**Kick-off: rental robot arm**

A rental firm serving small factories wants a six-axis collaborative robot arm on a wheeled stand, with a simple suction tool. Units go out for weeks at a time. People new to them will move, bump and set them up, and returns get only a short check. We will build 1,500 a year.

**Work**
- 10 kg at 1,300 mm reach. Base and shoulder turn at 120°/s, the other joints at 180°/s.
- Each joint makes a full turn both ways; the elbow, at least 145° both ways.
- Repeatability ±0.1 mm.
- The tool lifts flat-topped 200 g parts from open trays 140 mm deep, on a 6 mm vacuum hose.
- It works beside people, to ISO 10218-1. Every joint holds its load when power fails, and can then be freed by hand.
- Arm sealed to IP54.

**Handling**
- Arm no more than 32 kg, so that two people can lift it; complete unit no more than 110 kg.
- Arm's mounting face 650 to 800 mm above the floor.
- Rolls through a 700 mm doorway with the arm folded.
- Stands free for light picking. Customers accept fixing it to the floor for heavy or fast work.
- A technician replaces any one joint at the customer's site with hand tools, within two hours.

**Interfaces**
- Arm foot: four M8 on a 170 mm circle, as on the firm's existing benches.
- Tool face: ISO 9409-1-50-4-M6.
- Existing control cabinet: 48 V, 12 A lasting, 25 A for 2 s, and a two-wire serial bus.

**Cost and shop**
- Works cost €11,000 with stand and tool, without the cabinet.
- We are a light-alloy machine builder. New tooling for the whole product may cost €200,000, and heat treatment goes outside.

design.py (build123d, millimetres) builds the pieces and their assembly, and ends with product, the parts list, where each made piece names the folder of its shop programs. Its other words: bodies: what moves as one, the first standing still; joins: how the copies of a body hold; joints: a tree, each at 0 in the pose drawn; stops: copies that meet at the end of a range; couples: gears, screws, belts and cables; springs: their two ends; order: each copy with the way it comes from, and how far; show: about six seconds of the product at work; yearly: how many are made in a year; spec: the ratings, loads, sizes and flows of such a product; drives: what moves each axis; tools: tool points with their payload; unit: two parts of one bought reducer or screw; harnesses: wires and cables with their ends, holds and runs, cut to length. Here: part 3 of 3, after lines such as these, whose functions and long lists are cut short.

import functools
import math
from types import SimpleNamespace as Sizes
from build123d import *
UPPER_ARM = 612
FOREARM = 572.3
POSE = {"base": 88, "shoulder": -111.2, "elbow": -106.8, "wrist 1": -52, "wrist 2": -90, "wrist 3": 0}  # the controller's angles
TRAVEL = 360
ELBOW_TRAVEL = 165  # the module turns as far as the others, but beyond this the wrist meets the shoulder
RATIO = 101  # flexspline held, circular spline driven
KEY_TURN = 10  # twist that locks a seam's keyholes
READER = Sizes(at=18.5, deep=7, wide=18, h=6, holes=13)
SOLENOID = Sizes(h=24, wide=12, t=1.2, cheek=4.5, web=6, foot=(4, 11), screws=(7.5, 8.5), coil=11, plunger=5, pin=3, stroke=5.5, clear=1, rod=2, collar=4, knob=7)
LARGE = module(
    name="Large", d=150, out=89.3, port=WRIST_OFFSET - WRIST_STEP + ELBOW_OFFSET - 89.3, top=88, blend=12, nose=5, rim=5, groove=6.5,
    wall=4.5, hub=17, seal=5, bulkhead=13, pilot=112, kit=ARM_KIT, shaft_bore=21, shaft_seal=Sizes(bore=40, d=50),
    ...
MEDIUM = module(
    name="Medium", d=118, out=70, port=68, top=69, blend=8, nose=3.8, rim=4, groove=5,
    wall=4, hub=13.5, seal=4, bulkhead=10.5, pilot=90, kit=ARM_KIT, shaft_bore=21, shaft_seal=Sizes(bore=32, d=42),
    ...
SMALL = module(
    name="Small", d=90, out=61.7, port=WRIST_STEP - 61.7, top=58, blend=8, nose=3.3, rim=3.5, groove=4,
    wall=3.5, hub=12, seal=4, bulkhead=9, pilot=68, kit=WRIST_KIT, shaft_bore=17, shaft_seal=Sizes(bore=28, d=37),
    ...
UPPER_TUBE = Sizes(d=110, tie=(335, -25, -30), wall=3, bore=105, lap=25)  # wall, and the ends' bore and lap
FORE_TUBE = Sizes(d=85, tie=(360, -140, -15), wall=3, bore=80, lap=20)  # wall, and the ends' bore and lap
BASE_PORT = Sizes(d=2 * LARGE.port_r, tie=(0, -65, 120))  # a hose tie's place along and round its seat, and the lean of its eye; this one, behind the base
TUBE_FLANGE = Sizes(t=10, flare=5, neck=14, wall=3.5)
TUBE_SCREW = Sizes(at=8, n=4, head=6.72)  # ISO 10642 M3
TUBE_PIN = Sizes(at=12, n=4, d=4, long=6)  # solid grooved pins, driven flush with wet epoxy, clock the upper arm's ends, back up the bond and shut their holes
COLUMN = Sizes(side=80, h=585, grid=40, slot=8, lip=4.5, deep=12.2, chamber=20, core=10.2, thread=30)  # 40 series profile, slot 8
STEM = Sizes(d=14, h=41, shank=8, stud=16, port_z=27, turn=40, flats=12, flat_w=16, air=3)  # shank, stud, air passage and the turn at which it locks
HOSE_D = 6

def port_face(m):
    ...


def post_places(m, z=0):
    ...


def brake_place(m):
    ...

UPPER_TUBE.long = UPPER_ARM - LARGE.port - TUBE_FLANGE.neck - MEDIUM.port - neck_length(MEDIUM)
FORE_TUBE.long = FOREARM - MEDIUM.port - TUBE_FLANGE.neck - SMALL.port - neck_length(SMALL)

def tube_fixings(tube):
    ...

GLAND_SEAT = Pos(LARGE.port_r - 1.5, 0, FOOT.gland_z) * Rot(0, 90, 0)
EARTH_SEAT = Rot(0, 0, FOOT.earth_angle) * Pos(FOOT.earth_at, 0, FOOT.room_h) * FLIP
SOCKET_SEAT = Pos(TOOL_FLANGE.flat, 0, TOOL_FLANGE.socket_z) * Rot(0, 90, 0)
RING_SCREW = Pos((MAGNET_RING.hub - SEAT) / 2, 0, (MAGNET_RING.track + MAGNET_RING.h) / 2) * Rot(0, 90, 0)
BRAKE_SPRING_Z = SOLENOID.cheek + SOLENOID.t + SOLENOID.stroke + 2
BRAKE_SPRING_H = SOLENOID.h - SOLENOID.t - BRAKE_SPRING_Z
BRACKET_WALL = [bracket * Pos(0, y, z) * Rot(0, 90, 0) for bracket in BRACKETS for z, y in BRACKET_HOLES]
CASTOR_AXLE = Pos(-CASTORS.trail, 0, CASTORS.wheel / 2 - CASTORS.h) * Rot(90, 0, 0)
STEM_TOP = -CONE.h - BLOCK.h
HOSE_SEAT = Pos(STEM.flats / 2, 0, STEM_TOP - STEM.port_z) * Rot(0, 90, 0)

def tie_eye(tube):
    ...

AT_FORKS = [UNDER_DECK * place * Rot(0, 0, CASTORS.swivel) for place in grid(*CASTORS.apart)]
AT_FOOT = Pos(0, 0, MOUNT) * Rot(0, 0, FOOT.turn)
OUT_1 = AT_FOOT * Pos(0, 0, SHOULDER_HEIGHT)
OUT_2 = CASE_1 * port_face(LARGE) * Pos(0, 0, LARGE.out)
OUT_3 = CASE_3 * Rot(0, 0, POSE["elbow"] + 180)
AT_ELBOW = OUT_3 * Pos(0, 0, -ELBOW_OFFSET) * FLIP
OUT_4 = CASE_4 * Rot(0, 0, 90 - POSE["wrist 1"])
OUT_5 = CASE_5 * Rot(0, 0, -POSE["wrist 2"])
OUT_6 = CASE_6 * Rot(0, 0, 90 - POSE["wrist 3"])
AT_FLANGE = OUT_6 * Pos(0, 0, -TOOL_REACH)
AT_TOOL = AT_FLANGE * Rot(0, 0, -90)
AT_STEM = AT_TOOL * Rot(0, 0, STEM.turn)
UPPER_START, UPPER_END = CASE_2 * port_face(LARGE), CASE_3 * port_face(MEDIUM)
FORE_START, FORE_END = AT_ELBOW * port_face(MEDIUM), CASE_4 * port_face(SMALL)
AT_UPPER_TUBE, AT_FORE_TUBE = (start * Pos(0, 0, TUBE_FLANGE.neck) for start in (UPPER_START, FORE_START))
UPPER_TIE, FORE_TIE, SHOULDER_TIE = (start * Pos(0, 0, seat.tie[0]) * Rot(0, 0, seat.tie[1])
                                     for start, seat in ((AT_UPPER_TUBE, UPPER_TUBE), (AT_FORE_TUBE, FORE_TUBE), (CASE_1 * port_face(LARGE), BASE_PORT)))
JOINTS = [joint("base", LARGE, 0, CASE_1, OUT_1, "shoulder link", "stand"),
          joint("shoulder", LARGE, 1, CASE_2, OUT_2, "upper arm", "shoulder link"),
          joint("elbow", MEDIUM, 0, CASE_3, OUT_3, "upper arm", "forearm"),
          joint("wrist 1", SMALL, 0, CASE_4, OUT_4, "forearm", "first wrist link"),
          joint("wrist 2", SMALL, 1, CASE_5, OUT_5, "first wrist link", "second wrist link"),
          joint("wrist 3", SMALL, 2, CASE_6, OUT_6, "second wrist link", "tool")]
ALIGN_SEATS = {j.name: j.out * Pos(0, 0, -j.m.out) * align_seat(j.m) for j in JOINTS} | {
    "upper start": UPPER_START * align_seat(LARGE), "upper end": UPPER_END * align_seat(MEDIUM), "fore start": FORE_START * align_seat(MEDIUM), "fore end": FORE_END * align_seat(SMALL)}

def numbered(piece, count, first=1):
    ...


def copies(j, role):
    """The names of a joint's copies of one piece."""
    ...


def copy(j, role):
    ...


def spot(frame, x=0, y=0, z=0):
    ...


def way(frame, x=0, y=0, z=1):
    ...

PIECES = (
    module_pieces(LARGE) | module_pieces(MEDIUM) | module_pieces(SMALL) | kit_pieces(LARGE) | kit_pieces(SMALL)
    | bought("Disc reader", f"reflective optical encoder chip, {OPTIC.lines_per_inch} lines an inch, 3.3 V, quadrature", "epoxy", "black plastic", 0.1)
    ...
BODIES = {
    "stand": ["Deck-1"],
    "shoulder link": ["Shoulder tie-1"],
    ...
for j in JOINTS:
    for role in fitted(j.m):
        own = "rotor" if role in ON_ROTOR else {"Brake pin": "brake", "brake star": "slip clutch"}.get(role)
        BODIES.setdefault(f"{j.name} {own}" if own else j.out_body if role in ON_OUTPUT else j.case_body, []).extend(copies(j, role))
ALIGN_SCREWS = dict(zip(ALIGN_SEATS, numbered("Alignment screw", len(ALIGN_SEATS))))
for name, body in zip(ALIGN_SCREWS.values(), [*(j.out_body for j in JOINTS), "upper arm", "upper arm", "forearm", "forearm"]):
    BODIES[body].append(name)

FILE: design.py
BODIES |= {f"castor {part} {k}": [f"Castor {part}-{k}"] for k in range(1, 5) for part in ("fork", "wheel")}

# Glue is retaining compound on round seats, epoxy in the tubes, and the pad's own tack. Screws, posts and the tool's stem go in with thread locker.
# Seam bolts take 8, 3 and 1.3 N m, the gears' screws 9, 4.5 and 2 N m: the output flanges then hold 790, 380 and 175 N m by friction.
MODULE_JOINS = [("stator", "housing", "glue"), ("rotor", "motor shaft", "glue"), ("wave generator", "motor shaft", "press"), ("encoder disc", "motor shaft", "press"),
                ("front bearing inner", "motor shaft", "press"), ("rear bearing outer", "end shield", "press"), ("snap ring", "end shield", "snap"),
                ("seal cup", "housing", "glue"), ("shaft seal", "seal cup", "press"),
                ("circlip", "motor shaft", "snap"), ("output seal", "housing", "press"), ("cable tube", "output flange", "glue"),
                ("Tube bearing outer", "heat sink", "glue"), ("thermal pad", "heat sink", "glue"), ("Disc reader", "drive board", "solder"),
                ("cover ring", "slide ring", "press")]
JOINS = [[copy(j, a), copy(j, b), how] for j in JOINTS for a, b, how in MODULE_JOINS] + [
    *[[guard, copy(j, "cable tube"), "snap"] for j in JOINTS for guard in copies(j, "Wire guard")],
    *[[pin, "Upper arm tube-1", "press"] for pin in numbered("Tube pin", 2 * TUBE_PIN.n)],
    ["Upper arm tube-1", "Upper arm flange-1", "glue"], ["Upper arm tube-1", "Upper arm neck-1", "glue"], ["Forearm tube-1", "Forearm flange-1", "glue"], ["Forearm tube-1", "Forearm neck-1", "glue"],
    ["Large cover ring-3", "Upper arm flange-1", "press"], ["Forearm collar-1", "Forearm flange-1", "press"], ["Foot pin-1", "Top plate-1", "press"], ["Foot pin-2", "Top plate-1", "press"],
    ["Medium cover ring-2", "Medium slide ring-2", "press"], ["Small cover ring-4", "Small slide ring-4", "press"],
    ["Socket cap-1", "Tool socket-1", "press"], ["Upper arm tie-1", "Upper arm tube-1", "tie"], ["Forearm tie-1", "Forearm tube-1", "tie"],
    ["Shoulder tie-1", "Large housing-1", "tie"]]


def turns_itself(j):
    """At base and shoulder the output stands and the housing turns."""
    return j.m is LARGE


def module_joints(j):
    on, moves = (j.out_body, j.case_body) if turns_itself(j) else (j.case_body, j.out_body)
    travel = ELBOW_TRAVEL if j.m is MEDIUM else TRAVEL
    line = {"type": "hinge", "at": spot(j.case), "axis": way(j.case, z=-1 if j.m is SMALL else 1)}
    return [{"name": j.name, "on": on, "moves": moves, **line, "range": [round(end - POSE[j.name], 1) for end in (-travel, travel)]},
            {"name": f"{j.name} rotor", "on": j.case_body, "moves": f"{j.name} rotor", **line},
            {"name": f"{j.name} slip clutch", "on": f"{j.name} rotor", "moves": f"{j.name} slip clutch", **line, "holds_by": [copy(j, "brake washer"), copy(j, "brake star")]},
            {"name": f"{j.name} brake", "type": "slide", "on": j.case_body, "moves": f"{j.name} brake", "at": spot(j.case * brake_place(j.m), z=SOLENOID.h / 2),
             "axis": way(j.case, z=-1), "range": [0, SOLENOID.stroke]}]


def castor_joints(k, place):
    fork, wheel = f"castor fork {k}", f"castor wheel {k}"
    return [{"name": fork, "type": "hinge", "on": "stand", "moves": fork, "at": spot(place), "axis": way(place)},
            {"name": wheel, "type": "hinge", "on": fork, "moves": wheel, "at": spot(place * CASTOR_AXLE), "axis": way(place * CASTOR_AXLE)}]


def brake_spring(j):
    seat = j.case * brake_place(j.m) * Pos(0, 0, BRAKE_SPRING_Z)
    return {"copy": copy(j, "Brake spring"), "from": [j.case_body, spot(seat, z=BRAKE_SPRING_H)], "to": [f"{j.name} brake", spot(seat)]}


# ---- Order of assembly
def put(names, frame=Location(), z=1, travel=40):
    return {"put": [names] if isinstance(names, str) else names, "from": way(frame, z=z), "travel": travel}


def twist_on(name, seam, z):
    """Over the bolts' heads, then a twist into the keyholes; z = 1 if the piece that comes has the keyholes.
    The bolts stand half a turn loose until then and are tightened with an open spanner in the groove; they are put at their last height"""
    return put(name, seam, z) | {"turn": {"at": spot(seam), "axis": way(seam), "angle": -z * KEY_TURN}}


def align(seam):
    return put(ALIGN_SCREWS[seam], ALIGN_SEATS[seam])


def module_order(j, port_bolts=()):
    def front(*roles, travel=2 * j.m.d):
        return put([name for role in roles for name in copies(j, role)], j.case, -1, travel)

    def rear(*roles):
        return put([name for role in roles for name in copies(j, role)], j.case, 1, j.m.d)

    def group(name, first, *steps):
        return {"group": f"{j.name} {name}", "steps": [{"put": [copy(j, first)]}, *steps]}

    under_star, over_star = (put(name, j.case, 1, j.m.d) for name in copies(j, "brake washer"))
    front_guard, rear_guard = (put(name, j.case, side) for name, side in zip(copies(j, "Wire guard"), (-1, 1)))
    return [
        group("shaft", "motor shaft", rear("rotor")),
        group("cup", "seal cup", front("shaft seal")),
        group("shield", "end shield", front("rear bearing inner", "rear bearing outer"), front("snap ring")),
        group("output", "output flange", rear("cable tube"), rear("preload washer")),
        group("sink", "heat sink", rear("Tube bearing inner", "Tube bearing outer"), front("thermal pad")),
        group("board", "drive board", front("Disc reader")),
        group("module", "housing", front("stator", "end winding"), put(f"@{j.name} shield", j.case, 1, j.m.d), rear("board post"),
              put(f"@{j.name} shaft", j.case, -1, j.m.d), put(f"@{j.name} cup", j.case, -1, j.m.d), front("gear ring", "flexspline", "circular spline"),
              front("wave generator"), front("gear screw"), front("front bearing inner", "front bearing outer"),
              rear("brake collar"), under_star, rear("brake star"), over_star, rear("disc spring"), rear("circlip"),
              rear("encoder disc"),  # pressed on while the shaft's front end is free for the anvil
              front("output seal"), put(f"@{j.name} output", j.case, -1, 1.2 * j.m.d), front("flange screw"),
              rear("Solenoid frame", "Solenoid coil", "Brake pin", "Brake spring"), rear("Solenoid screw"),
              put(f"@{j.name} board", j.case, 1, j.m.d), rear("spacer"), put(f"@{j.name} sink", j.case, 1, j.m.d), rear("cap post"),
              rear("Magnet ring"), put(copy(j, "Ring screw"), j.out * RING_SCREW, travel=6), front_guard, rear_guard,
              rear("Ring reader"), rear("Reader screw"), put(list(port_bolts), j.case * port_face(j.m)) if port_bolts else None)]


BASE, SHOULDER, ELBOW, WRIST_1, WRIST_2, WRIST_3 = JOINTS
PORT_BOLTS = [copies(SHOULDER, "seam bolt"), [], numbered("Medium seam bolt", MEDIUM.seam.n, MEDIUM.seam.n + 1), numbered("Small seam bolt", SMALL.seam.n, 3 * SMALL.seam.n + 1),
              copies(WRIST_1, "seam bolt"), copies(WRIST_2, "seam bolt")]
SLIDE_RINGS = numbered("Large slide ring", 2) + numbered("Medium slide ring", 2) + numbered("Small slide ring", 4)
ORDER = [
    {"group": "stand", "steps": [
        {"put": ["Deck-1"]}, put(numbered("Handle", 2)), put(numbered("Handle screw", 4), z=-1),
        *[put([f"Castor {part}-{k}" for part in ("plate", "fork", "wheel")], z=-1) for k in range(1, 5)], put(numbered("Castor screw", 16), z=-1, travel=110),
        put(numbered("Levelling foot", 4), z=-1, travel=60), put(numbered("Lock nut", 4)),
        put("Column-1"), put(numbered("Column screw", 4), z=-1, travel=60), put(numbered("Slot nut", 8), travel=COLUMN.h), put(numbered("Bracket", 2), travel=COLUMN.h),
        put(numbered("Bracket screw", 8)), put(numbered("Bracket screw", 4, 9), BRACKET_WALL[0]), put(numbered("Bracket screw", 4, 13), BRACKET_WALL[-1]),
        put("Top plate-1"), put(numbered("Top plate screw", 4)), put(numbered("Foot pin", 2))]},
    {"put": ["@stand"]},
    *[step | {"steps": list(filter(None, step["steps"]))} for j, bolts in zip(JOINTS, PORT_BOLTS) for step in module_order(j, bolts)],
    {"group": "foot", "steps": [{"put": ["Foot-1"]}, put("Cable gland-1", AT_FOOT * GLAND_SEAT), put("Earth screw-1", z=-1), put(copies(BASE, "seam bolt"))]},
    put("@foot"), put(numbered("Foot screw", 4), travel=60), twist_on("@base module", OUT_1, 1), align("base"),
    twist_on("@shoulder module", OUT_2, 1), align("shoulder"),
    {"group": "upper tube", "steps": [{"put": ["Upper arm tube-1"]}, put("Upper arm flange-1", UPPER_START, -1), put("Upper arm neck-1", UPPER_END, -1),
                                      *[put(name, AT_UPPER_TUBE * place) for name, place in zip(numbered("Tube pin", 2 * TUBE_PIN.n), tube_fixings(UPPER_TUBE))]]},
    put("@upper tube", UPPER_START), align("upper start"), put(numbered("Upper arm screw", LARGE.seam.n), UPPER_START), put("Large cover ring-3", UPPER_START, travel=UPPER_ARM),
    twist_on("@elbow module", UPPER_END, -1), align("upper end"),
    {"group": "elbow bend", "steps": [{"put": ["Elbow housing-1"]}, put(numbered("Elbow post", 4), AT_ELBOW, travel=120), put(copies(ELBOW, "seam bolt"), OUT_3)]},
    twist_on("@elbow bend", OUT_3, -1), align("elbow"),
    {"group": "fore tube", "steps": [{"put": ["Forearm tube-1"]}, put("Forearm flange-1", FORE_START, -1), put("Forearm neck-1", FORE_END, -1),
                                     *[put(name, AT_FORE_TUBE * place) for name, place in zip(numbered("Tube screw", 2 * TUBE_SCREW.n), tube_fixings(FORE_TUBE))]]},
    put("@fore tube", FORE_START), align("fore start"), put(numbered("Forearm screw", MEDIUM.seam.n), FORE_START), put("Forearm collar-1", FORE_START, travel=FOREARM),
    twist_on("@wrist 1 module", FORE_END, -1), align("fore end"), twist_on("@wrist 2 module", OUT_4, -1), align("wrist 1"), twist_on("@wrist 3 module", OUT_5, -1), align("wrist 2"),
    {"group": "tool flange", "steps": [{"put": ["Tool flange-1"]}, put("Tool socket-1", AT_FLANGE * SOCKET_SEAT), put(numbered("Tool board spacer", 2), AT_FLANGE), put("Tool board-1", AT_FLANGE),
                                       put(numbered("Tool board screw", 2), AT_FLANGE), put(copies(WRIST_3, "seam bolt"), AT_FLANGE)]},
    twist_on("@tool flange", OUT_6, -1), align("wrist 3"),
    *[put(copies(j, role), j.case, travel=50) for j in JOINTS for role in ("gasket", "cap", "cap screw")],
    put("Medium gasket-2", AT_ELBOW, travel=50), put("Medium cap-2", AT_ELBOW, travel=50), put(numbered("Arm cap screw", 4, 13), AT_ELBOW),
    {"put": SLIDE_RINGS, "in_place": "wound"}, {"put": [name.replace("slide", "cover") for name in SLIDE_RINGS], "in_place": "opened"},  # the rings are endless, and are stretched over the housings
    put("Tool cone-1", AT_TOOL, -1), put(numbered("Tool screw", 4), AT_TOOL, -1, 60), put("Tool block-1", AT_TOOL, -1), put("Tool stem-1", AT_TOOL, -1, 80),
    put(["Cup nipple-1", "Suction cup-1"], AT_TOOL, -1), put("Hose fitting-1", AT_STEM * HOSE_SEAT), put("Socket cap-1", AT_FLANGE * SOCKET_SEAT),
    {"put": ["Upper arm tie-1", "Forearm tie-1", "Shoulder tie-1"], "in_place": "tied"}]

# ---- Wiring
# 48 V, 12 A (25 A for 2 s, as long as a move lasts), comes from the control box through a slow 12 A fuse and the base cable, and runs from board to board beside the RS-485 pair A and B.
# Shoulder and elbow lifting 10 kg at full speed take 22 A; the controller plans each move within the rail. Up to the elbow, wires and plugs bear 13 A.
# There a slow 5 A fuse (10 A for 2 s) guards the wrists' thinner wires, and a 1 A fuse guards the tool board.
# The pendant's stop button first slows the arm along its path, so that the pins drop into stars that stand. After 0.5 s two contactors in the control box cut the rail
# and lay the box's 2 ohm braking resistor across it. Under 34 V each board's 12 V goes off without any processor: the gates close and the brake pin drops.
# Each drive board feeds its motor from a three-phase bridge (J3; 18, 12.5 or 8 A at peak torque), and makes 12 V, 0.3 A for gates and brake solenoid (J4)
# and 3.3 V, 0.15 A for its two processors, the motor encoder under the board and the output encoder (J5). The tool board makes 0, 12 or 24 V, 0.6 A for the tool socket.
# The solenoid pulls in on the full 12 V, 0.67 A for 0.1 s, and is then held at 0.17 A by pulses.
BUS = (("+48V", "red"), ("GND", "black"), ("A", "white"), ("B", "black"))
BUS_AMPS = {"AWG16": 12, "AWG20": 5, "AWG22": 1}  # what the fuse before each lets through, or after it for the tool
POST_TIE = Sizes(beside=3, under_cap=7)
HOSE_FREE = (945, 880, 1040, 1650)
HOSE_WAY = [[(-675, -320, 850), (-665, -220, 845), (-725, -145, 885), (-755, -165, 965), (-730, -255, 1005), (-680, -345, 1015), (-620, -420, 1035), (-565, -460, 1090), (-495, -440, 1135)],
            [(-370, -345, 1205), (-335, -275, 1200), (-340, -195, 1175), (-360, -125, 1135), (-370, -60, 1085), (-330, -5, 1040), (-255, 10, 1045), (-215, -25, 1100), (-210, -30, 1180)],
            [(-190, -10, 1260), (-155, 55, 1170), (-95, 150, 975), (-65, 205, 830), (-115, 285, 755), (-135, 335, 790), (-80, 265, 850), (-20, 170, 865)],
            [(-15, 135, 730), (15, 195, 520), (145, 250, 310), (200, 405, 90), (180, 540, 5), (35, 545, 5), (-265, 490, 5)]]
HOSE_END = {"at": [-420, 420, 4], "out": [1, 0, 0]}  # goes on to the pump
BASE_CABLE_WAY = [(135, 130, 735), (160, 150, 655), (163, 155, 220), (165, 245, 130), (170, 330, 30)]


def socket(j, ref, **more):
    return {"board": copy(j, "drive board"), "ref": ref, **more}


def heavy_socket(j, ref, **more):
    """Mini-Fit with high-current contacts. At J1 the housing goes on once the wires are through the cable tube."""
    return socket(j, ref, amps=13, fitted_in_place=ref == "J1", **more)


def over(j, radius, angle, z):
    return spot(j.case * Rot(0, 0, angle), radius, 0, z)


def post_tie(j, side, name=None, **more):
    """A cable tie on the cap post nearest to a bus socket takes twist and pull off the crimps."""
    post, turn, slope = (1, 35, 1 if j.m is SMALL else -1) if side == "tube" else (0, 0, 1)
    frame = j.case * post_places(j.m, j.m.z_cap_boss - POST_TIE.under_cap)[post] * Rot(0, 0, turn)
    return {name or side: {"tie": copies(j, "cap post")[post], "at": spot(frame, -j.m.post - POST_TIE.beside), "along": way(frame, 0, 1, slope), **more}}


def through_tube(j):
    """From the tie in an arch to the cable tube, and out through the output flange."""
    m = j.m
    return [over(j, 11, m.posts[1], min(m.z_tube_end + 20, m.top - 7)), spot(j.case, z=m.z_tube_end), spot(j.case), spot(j.case, z=-m.out)]


def through_port(j, drop=0.1):
    """From the other tie over the board's edge into the port."""
    m = j.m
    return [over(j, m.board_r - 4, 18, m.z_board + 17), over(j, m.board_r + 4, 3, m.z_board - 4), spot(j.case, m.port - 6, 0, drop * m.z_board)]


def bus_wires(first, second, size, plus="+48V"):
    """Fine-stranded torsion wire in PTFE, which slides on the nylon guards."""
    return [[plus if pin == 1 else net, f"{first}.{pin}", f"{second}.{pin}", f"{size if pin < 3 else 'AWG24'} PTFE torsion {colour}", BUS_AMPS[size] if pin < 3 else 0.05]
            for pin, (net, colour) in enumerate(BUS, 1)]


def bus(name, after, first, second, route, size, holds, plus="+48V"):
    return {"name": name, "after": after, "ends": {"in": first, "out": second}, "holds": holds, "runs": [{"via": ["in", *route, "out"], "cover": "twisted"}], "wires": bus_wires("in", "out", size, plus)}


def wrist_bus(name, j, following):
    route = [SMALL.tails[0], "tube", 225, *through_tube(j), *through_port(following)[::-1], "port", SMALL.tails[1]]
    return bus(name, f"@{following.name} module", socket(j, "J1"), socket(following, "J2"), route, "AWG20", post_tie(j, "tube") | post_tie(following, "port"))


def tube_bus(link, first, second, lead, long, tail, size, holds, plus="+48V"):
    """Sleeved and taped in while the tube is open at both ends."""
    return bus(f"{link} bus", f"{link} neck-1", first, second, [], size, holds, plus) | {
        "runs": [{"via": via, "cover": cover} for via, cover in ((["in", *lead, "near"], "twisted"), (["near", long, "far"], "sleeve"), (["far", *tail, "out"], "twisted"))]}


def tube_holds(link, frame, tube):
    """The wires are taped to the wall inside both ends of a tube."""
    return {hold: {"by": "tape", "on": f"{link} {end}-1", "at": spot(frame, 0, tube.bore / 2 - TUBE_FLANGE.wall - 2.5, z), "along": way(frame)} for hold, end, z in (("near", "flange", 15), ("far", "neck", tube.long - 15))}


def leads(j, name, after, role, at, out, ref, route, size, wires):
    """The leads that a bought unit comes with, crimped into a plug."""
    return {"name": f"{j.name} {name}".capitalize(), "after": after, "ends": {"unit": {"on": copy(j, role), "by": "lead", "at": at, "out": out}, "board": socket(j, ref, fitted_in_place=name == "motor")},
            "runs": [["unit", *route, "board"]], "wires": [[net, f"unit.{pin}", f"board.{pin}", f"{size} PTFE {colour}", amps] for pin, (net, colour, amps) in enumerate(wires, 1)]}

def module_wiring(j):
    m, s, done = j.m, j.m.sockets, copy(j, "Reader screw")
    coil = j.case * brake_place(m)
    return [
        leads(j, "motor", done, "end winding", over(j, m.motor.d / 2 - 2, m.lead_angle, m.z_stack_end + 3.6), way(j.case * Rot(0, 0, m.lead_angle), 1, 0, 0), "J3",
              [m.leads[0], over(j, m.board_r - 2.5, m.lead_angle, m.z_shield), over(j, m.board_r - 2.5, m.lead_angle, m.z_board + 12), over(j, (m.board_r + s.motor[0]) / 2 - 1, m.lead_angle, m.z_board + m.lead_top)],
              m.motor.wire, [(phase, {"U": "red", "V": "white", "W": "black"}[phase], m.motor.amps) for phase in m.motor.pins]),
        leads(j, "brake", done, "Solenoid coil", spot(coil, 0, -SOLENOID.coil / 2, SOLENOID.h - 3.5), way(coil, 0, -0.8, 0.6), "J4",
              [m.leads[1], over(j, s.brake[0] - 2, s.brake[1] + 5, m.z_board + 16)], "AWG28", [("+12V_ON", "red", 0.17), ("BRAKE", "blue", 0.17)]),
        leads(j, "encoder", done, "Ring reader", spot(j.case, -READER.at, 0, m.z_deck + READER.h - 0.6), way(j.case), "J5", [m.leads[2], over(j, (READER.at + s.encoder[0]) / 2, 160, m.z_deck + 13)], "AWG30",
              [(net, colour, 0.03) for net, colour in zip(("+3V3", "GND", "SCK", "MISO", "MOSI", "CS"), ("red", "black", "yellow", "green", "blue", "white"))])]


def tool_wiring():
    nets = zip(("AI2", "AI3", "DI1", "DI0", "TOOL", "DO1", "DO0", "GND"), ("white", "brown", "green", "yellow", "grey", "pink", "blue", "red"))
    return {"name": "Tool socket", "after": "Tool board screw-2", "runs": [["socket", 17, "board"]],
            "ends": {"socket": {"on": "Tool socket-1", "by": "lead", "at": spot(AT_FLANGE * SOCKET_SEAT, z=-8), "out": way(AT_FLANGE * SOCKET_SEAT, z=-1)}, "board": {"board": "Tool board-1", "ref": "J2"}},
            "wires": [[net, f"socket.{pin}", f"board.{pin}", f"AWG28 PTFE {colour}", 0.6 if pin > 4 else 0.01] for pin, (net, colour) in enumerate(nets, 1)]}


def base_wiring():
    gland, earth = AT_FOOT * GLAND_SEAT, AT_FOOT * EARTH_SEAT
    cores = [[net, str(pin), str(pin), f"{colour} {1.5 if pin < 3 else 0.25} mm2", BUS_AMPS["AWG16"] if pin < 3 else 0.05] for pin, (net, colour) in enumerate(BUS, 1)]
    return {"name": "Base cable", "after": "Cable gland-1",
            "ends": {"box": {"by": "open", "at": [175, 450, 5], "out": [0, -1, 0]}, "strip": {"by": "strip", "at": spot(gland, z=-20), "along": way(gland, z=-1)},
                     "board": heavy_socket(BASE, "J1", after="@base module"),
                     "earth": {"on": "Earth screw-1", "by": "ring M4", "at": spot(earth), "out": way(earth, -1, 0, 0), "row": way(earth)}},
            "holds": {"gland": {"by": "Cable gland-1", "at": spot(gland, z=28), "along": way(gland)}} | post_tie(BASE, "tube", after="@base module"),
            "runs": [["box", 1025, *map(list, BASE_CABLE_WAY[::-1]), "gland", 48.2, "strip"],
                     {"via": ["strip", 300, spot(AT_FOOT, 20, 0, 10), *through_tube(BASE)[::-1], "tube", LARGE.tails[0], "board"], "cover": "twisted"}, ["strip", 65, "earth"]],
            "cables": [{"kind": "3x1.5 + 2x0.25 grey robot cable", "d": 9, "from": "box", "to": "strip", "cores": [*cores, ["PE", "5", "5", "green-yellow 1.5 mm2", 0]]}],
            "wires": [*bus_wires("strip", "board", "AWG16"), ["PE", "strip.5", "earth.1", "1.5 mm2 green-yellow"]]}


def air_hose():
    """Tied to the outside, with a loop of slack for the wrist, one for the elbow and one for the shoulder; the base's slack lies on the floor."""
    fitting = AT_STEM * HOSE_SEAT
    eyes = {"Forearm": FORE_TIE * tie_eye(FORE_TUBE), "Upper arm": UPPER_TIE * tie_eye(UPPER_TUBE), "Shoulder": SHOULDER_TIE * tie_eye(BASE_PORT)}
    route = ["tool"]
    for hold, free, points in zip([*eyes, "pump"], HOSE_FREE, HOSE_WAY):
        route += [free, *map(list, points), hold]
    return {"name": "Vacuum hose", "ends": {"tool": {"on": "Hose fitting-1", "by": "fitting", "at": spot(fitting, z=19), "out": way(fitting)}, "pump": {"by": "open", **HOSE_END}},
            "holds": {name: {"by": f"{name} tie-1", "at": spot(eye), "along": way(eye)} for name, eye in eyes.items()},
            "runs": [route], "cables": [{"kind": "red PU hose", "d": HOSE_D, "from": "tool", "to": "pump"}]}


ELBOW_TIE = AT_ELBOW * post_places(MEDIUM)[0] * Pos(-7, 0, 0)
HARNESSES = [
    base_wiring(),
    bus("Shoulder bus", "@shoulder module", heavy_socket(BASE, "J2"), heavy_socket(SHOULDER, "J1"),
        [LARGE.tails[1], "port", 330, *through_port(BASE), *through_tube(SHOULDER)[::-1], "tube", LARGE.tails[0]], "AWG16", post_tie(BASE, "port") | post_tie(SHOULDER, "tube")),
    tube_bus("Upper arm", heavy_socket(SHOULDER, "J2", after="@upper tube"), heavy_socket(ELBOW, "J2", after="@elbow module"),
             [LARGE.tails[1], "shoulder", 160, *through_port(SHOULDER)], 410, [145, *through_port(ELBOW)[::-1], "port", MEDIUM.tails[1]], "AWG16",
             post_tie(SHOULDER, "port", "shoulder", after="@upper tube") | tube_holds("Upper arm", AT_UPPER_TUBE, UPPER_TUBE) | post_tie(ELBOW, "port", after="@elbow module")),
    tube_bus("Forearm", socket(ELBOW, "J1", after="@fore tube"), socket(WRIST_1, "J2", after="@wrist 1 module"),
             [MEDIUM.tails[0], "tube", 260, *through_tube(ELBOW), "post", 85], 405, [125, *through_port(WRIST_1)[::-1], "port", SMALL.tails[1]], "AWG20",
             post_tie(ELBOW, "tube", after="@fore tube") | {"post": {"tie": "Elbow post-1", "at": spot(ELBOW_TIE), "along": way(ELBOW_TIE), "after": "@fore tube"}}
             | tube_holds("Forearm", AT_FORE_TUBE, FORE_TUBE) | post_tie(WRIST_1, "port", after="@wrist 1 module"), "+48V_WRIST>+48V"),
    wrist_bus("First wrist bus", WRIST_1, WRIST_2), wrist_bus("Second wrist bus", WRIST_2, WRIST_3),
    bus("Tool bus", "Tool board screw-2", socket(WRIST_3, "J1", after="@tool flange"), {"board": "Tool board-1", "ref": "J1"}, [SMALL.tails[0], "tube", 165, *through_tube(WRIST_3)], "AWG22",
        post_tie(WRIST_3, "tube", after="@tool flange"), "+48V>+48V_WRIST"),
    tool_wiring(), *[harness for j in JOINTS for harness in module_wiring(j)], air_hose()]


def reach_to(base, shoulder, elbow, seconds, tilt=0, spin=0):
    """A move that keeps the tool upright, but for its tilt."""
    return {"move": {"base": base, "shoulder": shoulder, "elbow": elbow, "wrist 1": -shoulder - elbow, "wrist 2": tilt, "wrist 3": spin}, "seconds": seconds}


product = {
    "name": "Six-axis collaborative robot arm, 10 kg, 1300 mm, on a wheeled stand",
    "yearly": 1500,
    "pieces": PIECES,
    "bodies": BODIES,
    "joins": JOINS,
    "joints": [entry for j in JOINTS for entry in module_joints(j)] + [entry for k, place in enumerate(AT_FORKS, 1) for entry in castor_joints(k, place)],
    "couples": [{"follows": f"{j.name} rotor", "drive": j.name, "ratio": -RATIO if turns_itself(j) else RATIO, "between": [copy(j, "wave generator"), copy(j, "circular spline")], "unit": True} for j in JOINTS],
    "stops": [{"joint": f"{j.name} brake", "at": end, "between": [copy(j, "Brake pin"), copy(j, "Solenoid frame")]} for j in JOINTS for end in (0, SOLENOID.stroke)],
    "springs": [brake_spring(j) for j in JOINTS],
    "drives": [{"joint": j.name, "by": [copy(j, "stator"), copy(j, "rotor")], "rated": j.m.rated, "peak": j.m.peak, "speed": j.m.speed, "brake": True} for j in JOINTS],
    "tools": [{"on": "Tool flange-1", "at": spot(AT_FLANGE), "payload_kg": 10}],
    "harnesses": HARNESSES,
    "order": ORDER,
    "show": [reach_to(-50, 12, -14, 1.2, spin=-70), reach_to(-50, -22, -4, 0.9, spin=-70), reach_to(-25, 20, 8, 1.3, tilt=50), reach_to(0, 3, 8, 1.3, spin=70),
             reach_to(0, -3, -4, 0.7, spin=70), reach_to(0, 0, 0, 1.1)],
    "spec": {"grams": 28900 + 66000 + 300,
             "volts": 48, "watts": 250, "ip": 54, "mates": [["Tool flange-1", "PCD 50"], ["Foot-1", "PCD 170"]],
             "loads": [{"on": "Tool flange-1", "newtons": 100, "way": [0, 0, -1], "at": spot(AT_FLANGE)}],
             "flows": [{"of": "air", "bar": 0.8, "bore": 2, "in": spot(AT_TOOL, z=STEM_TOP - STEM.h - 5), "out": spot(AT_STEM * HOSE_SEAT, z=3)}]},  # bar below the room's pressure
}
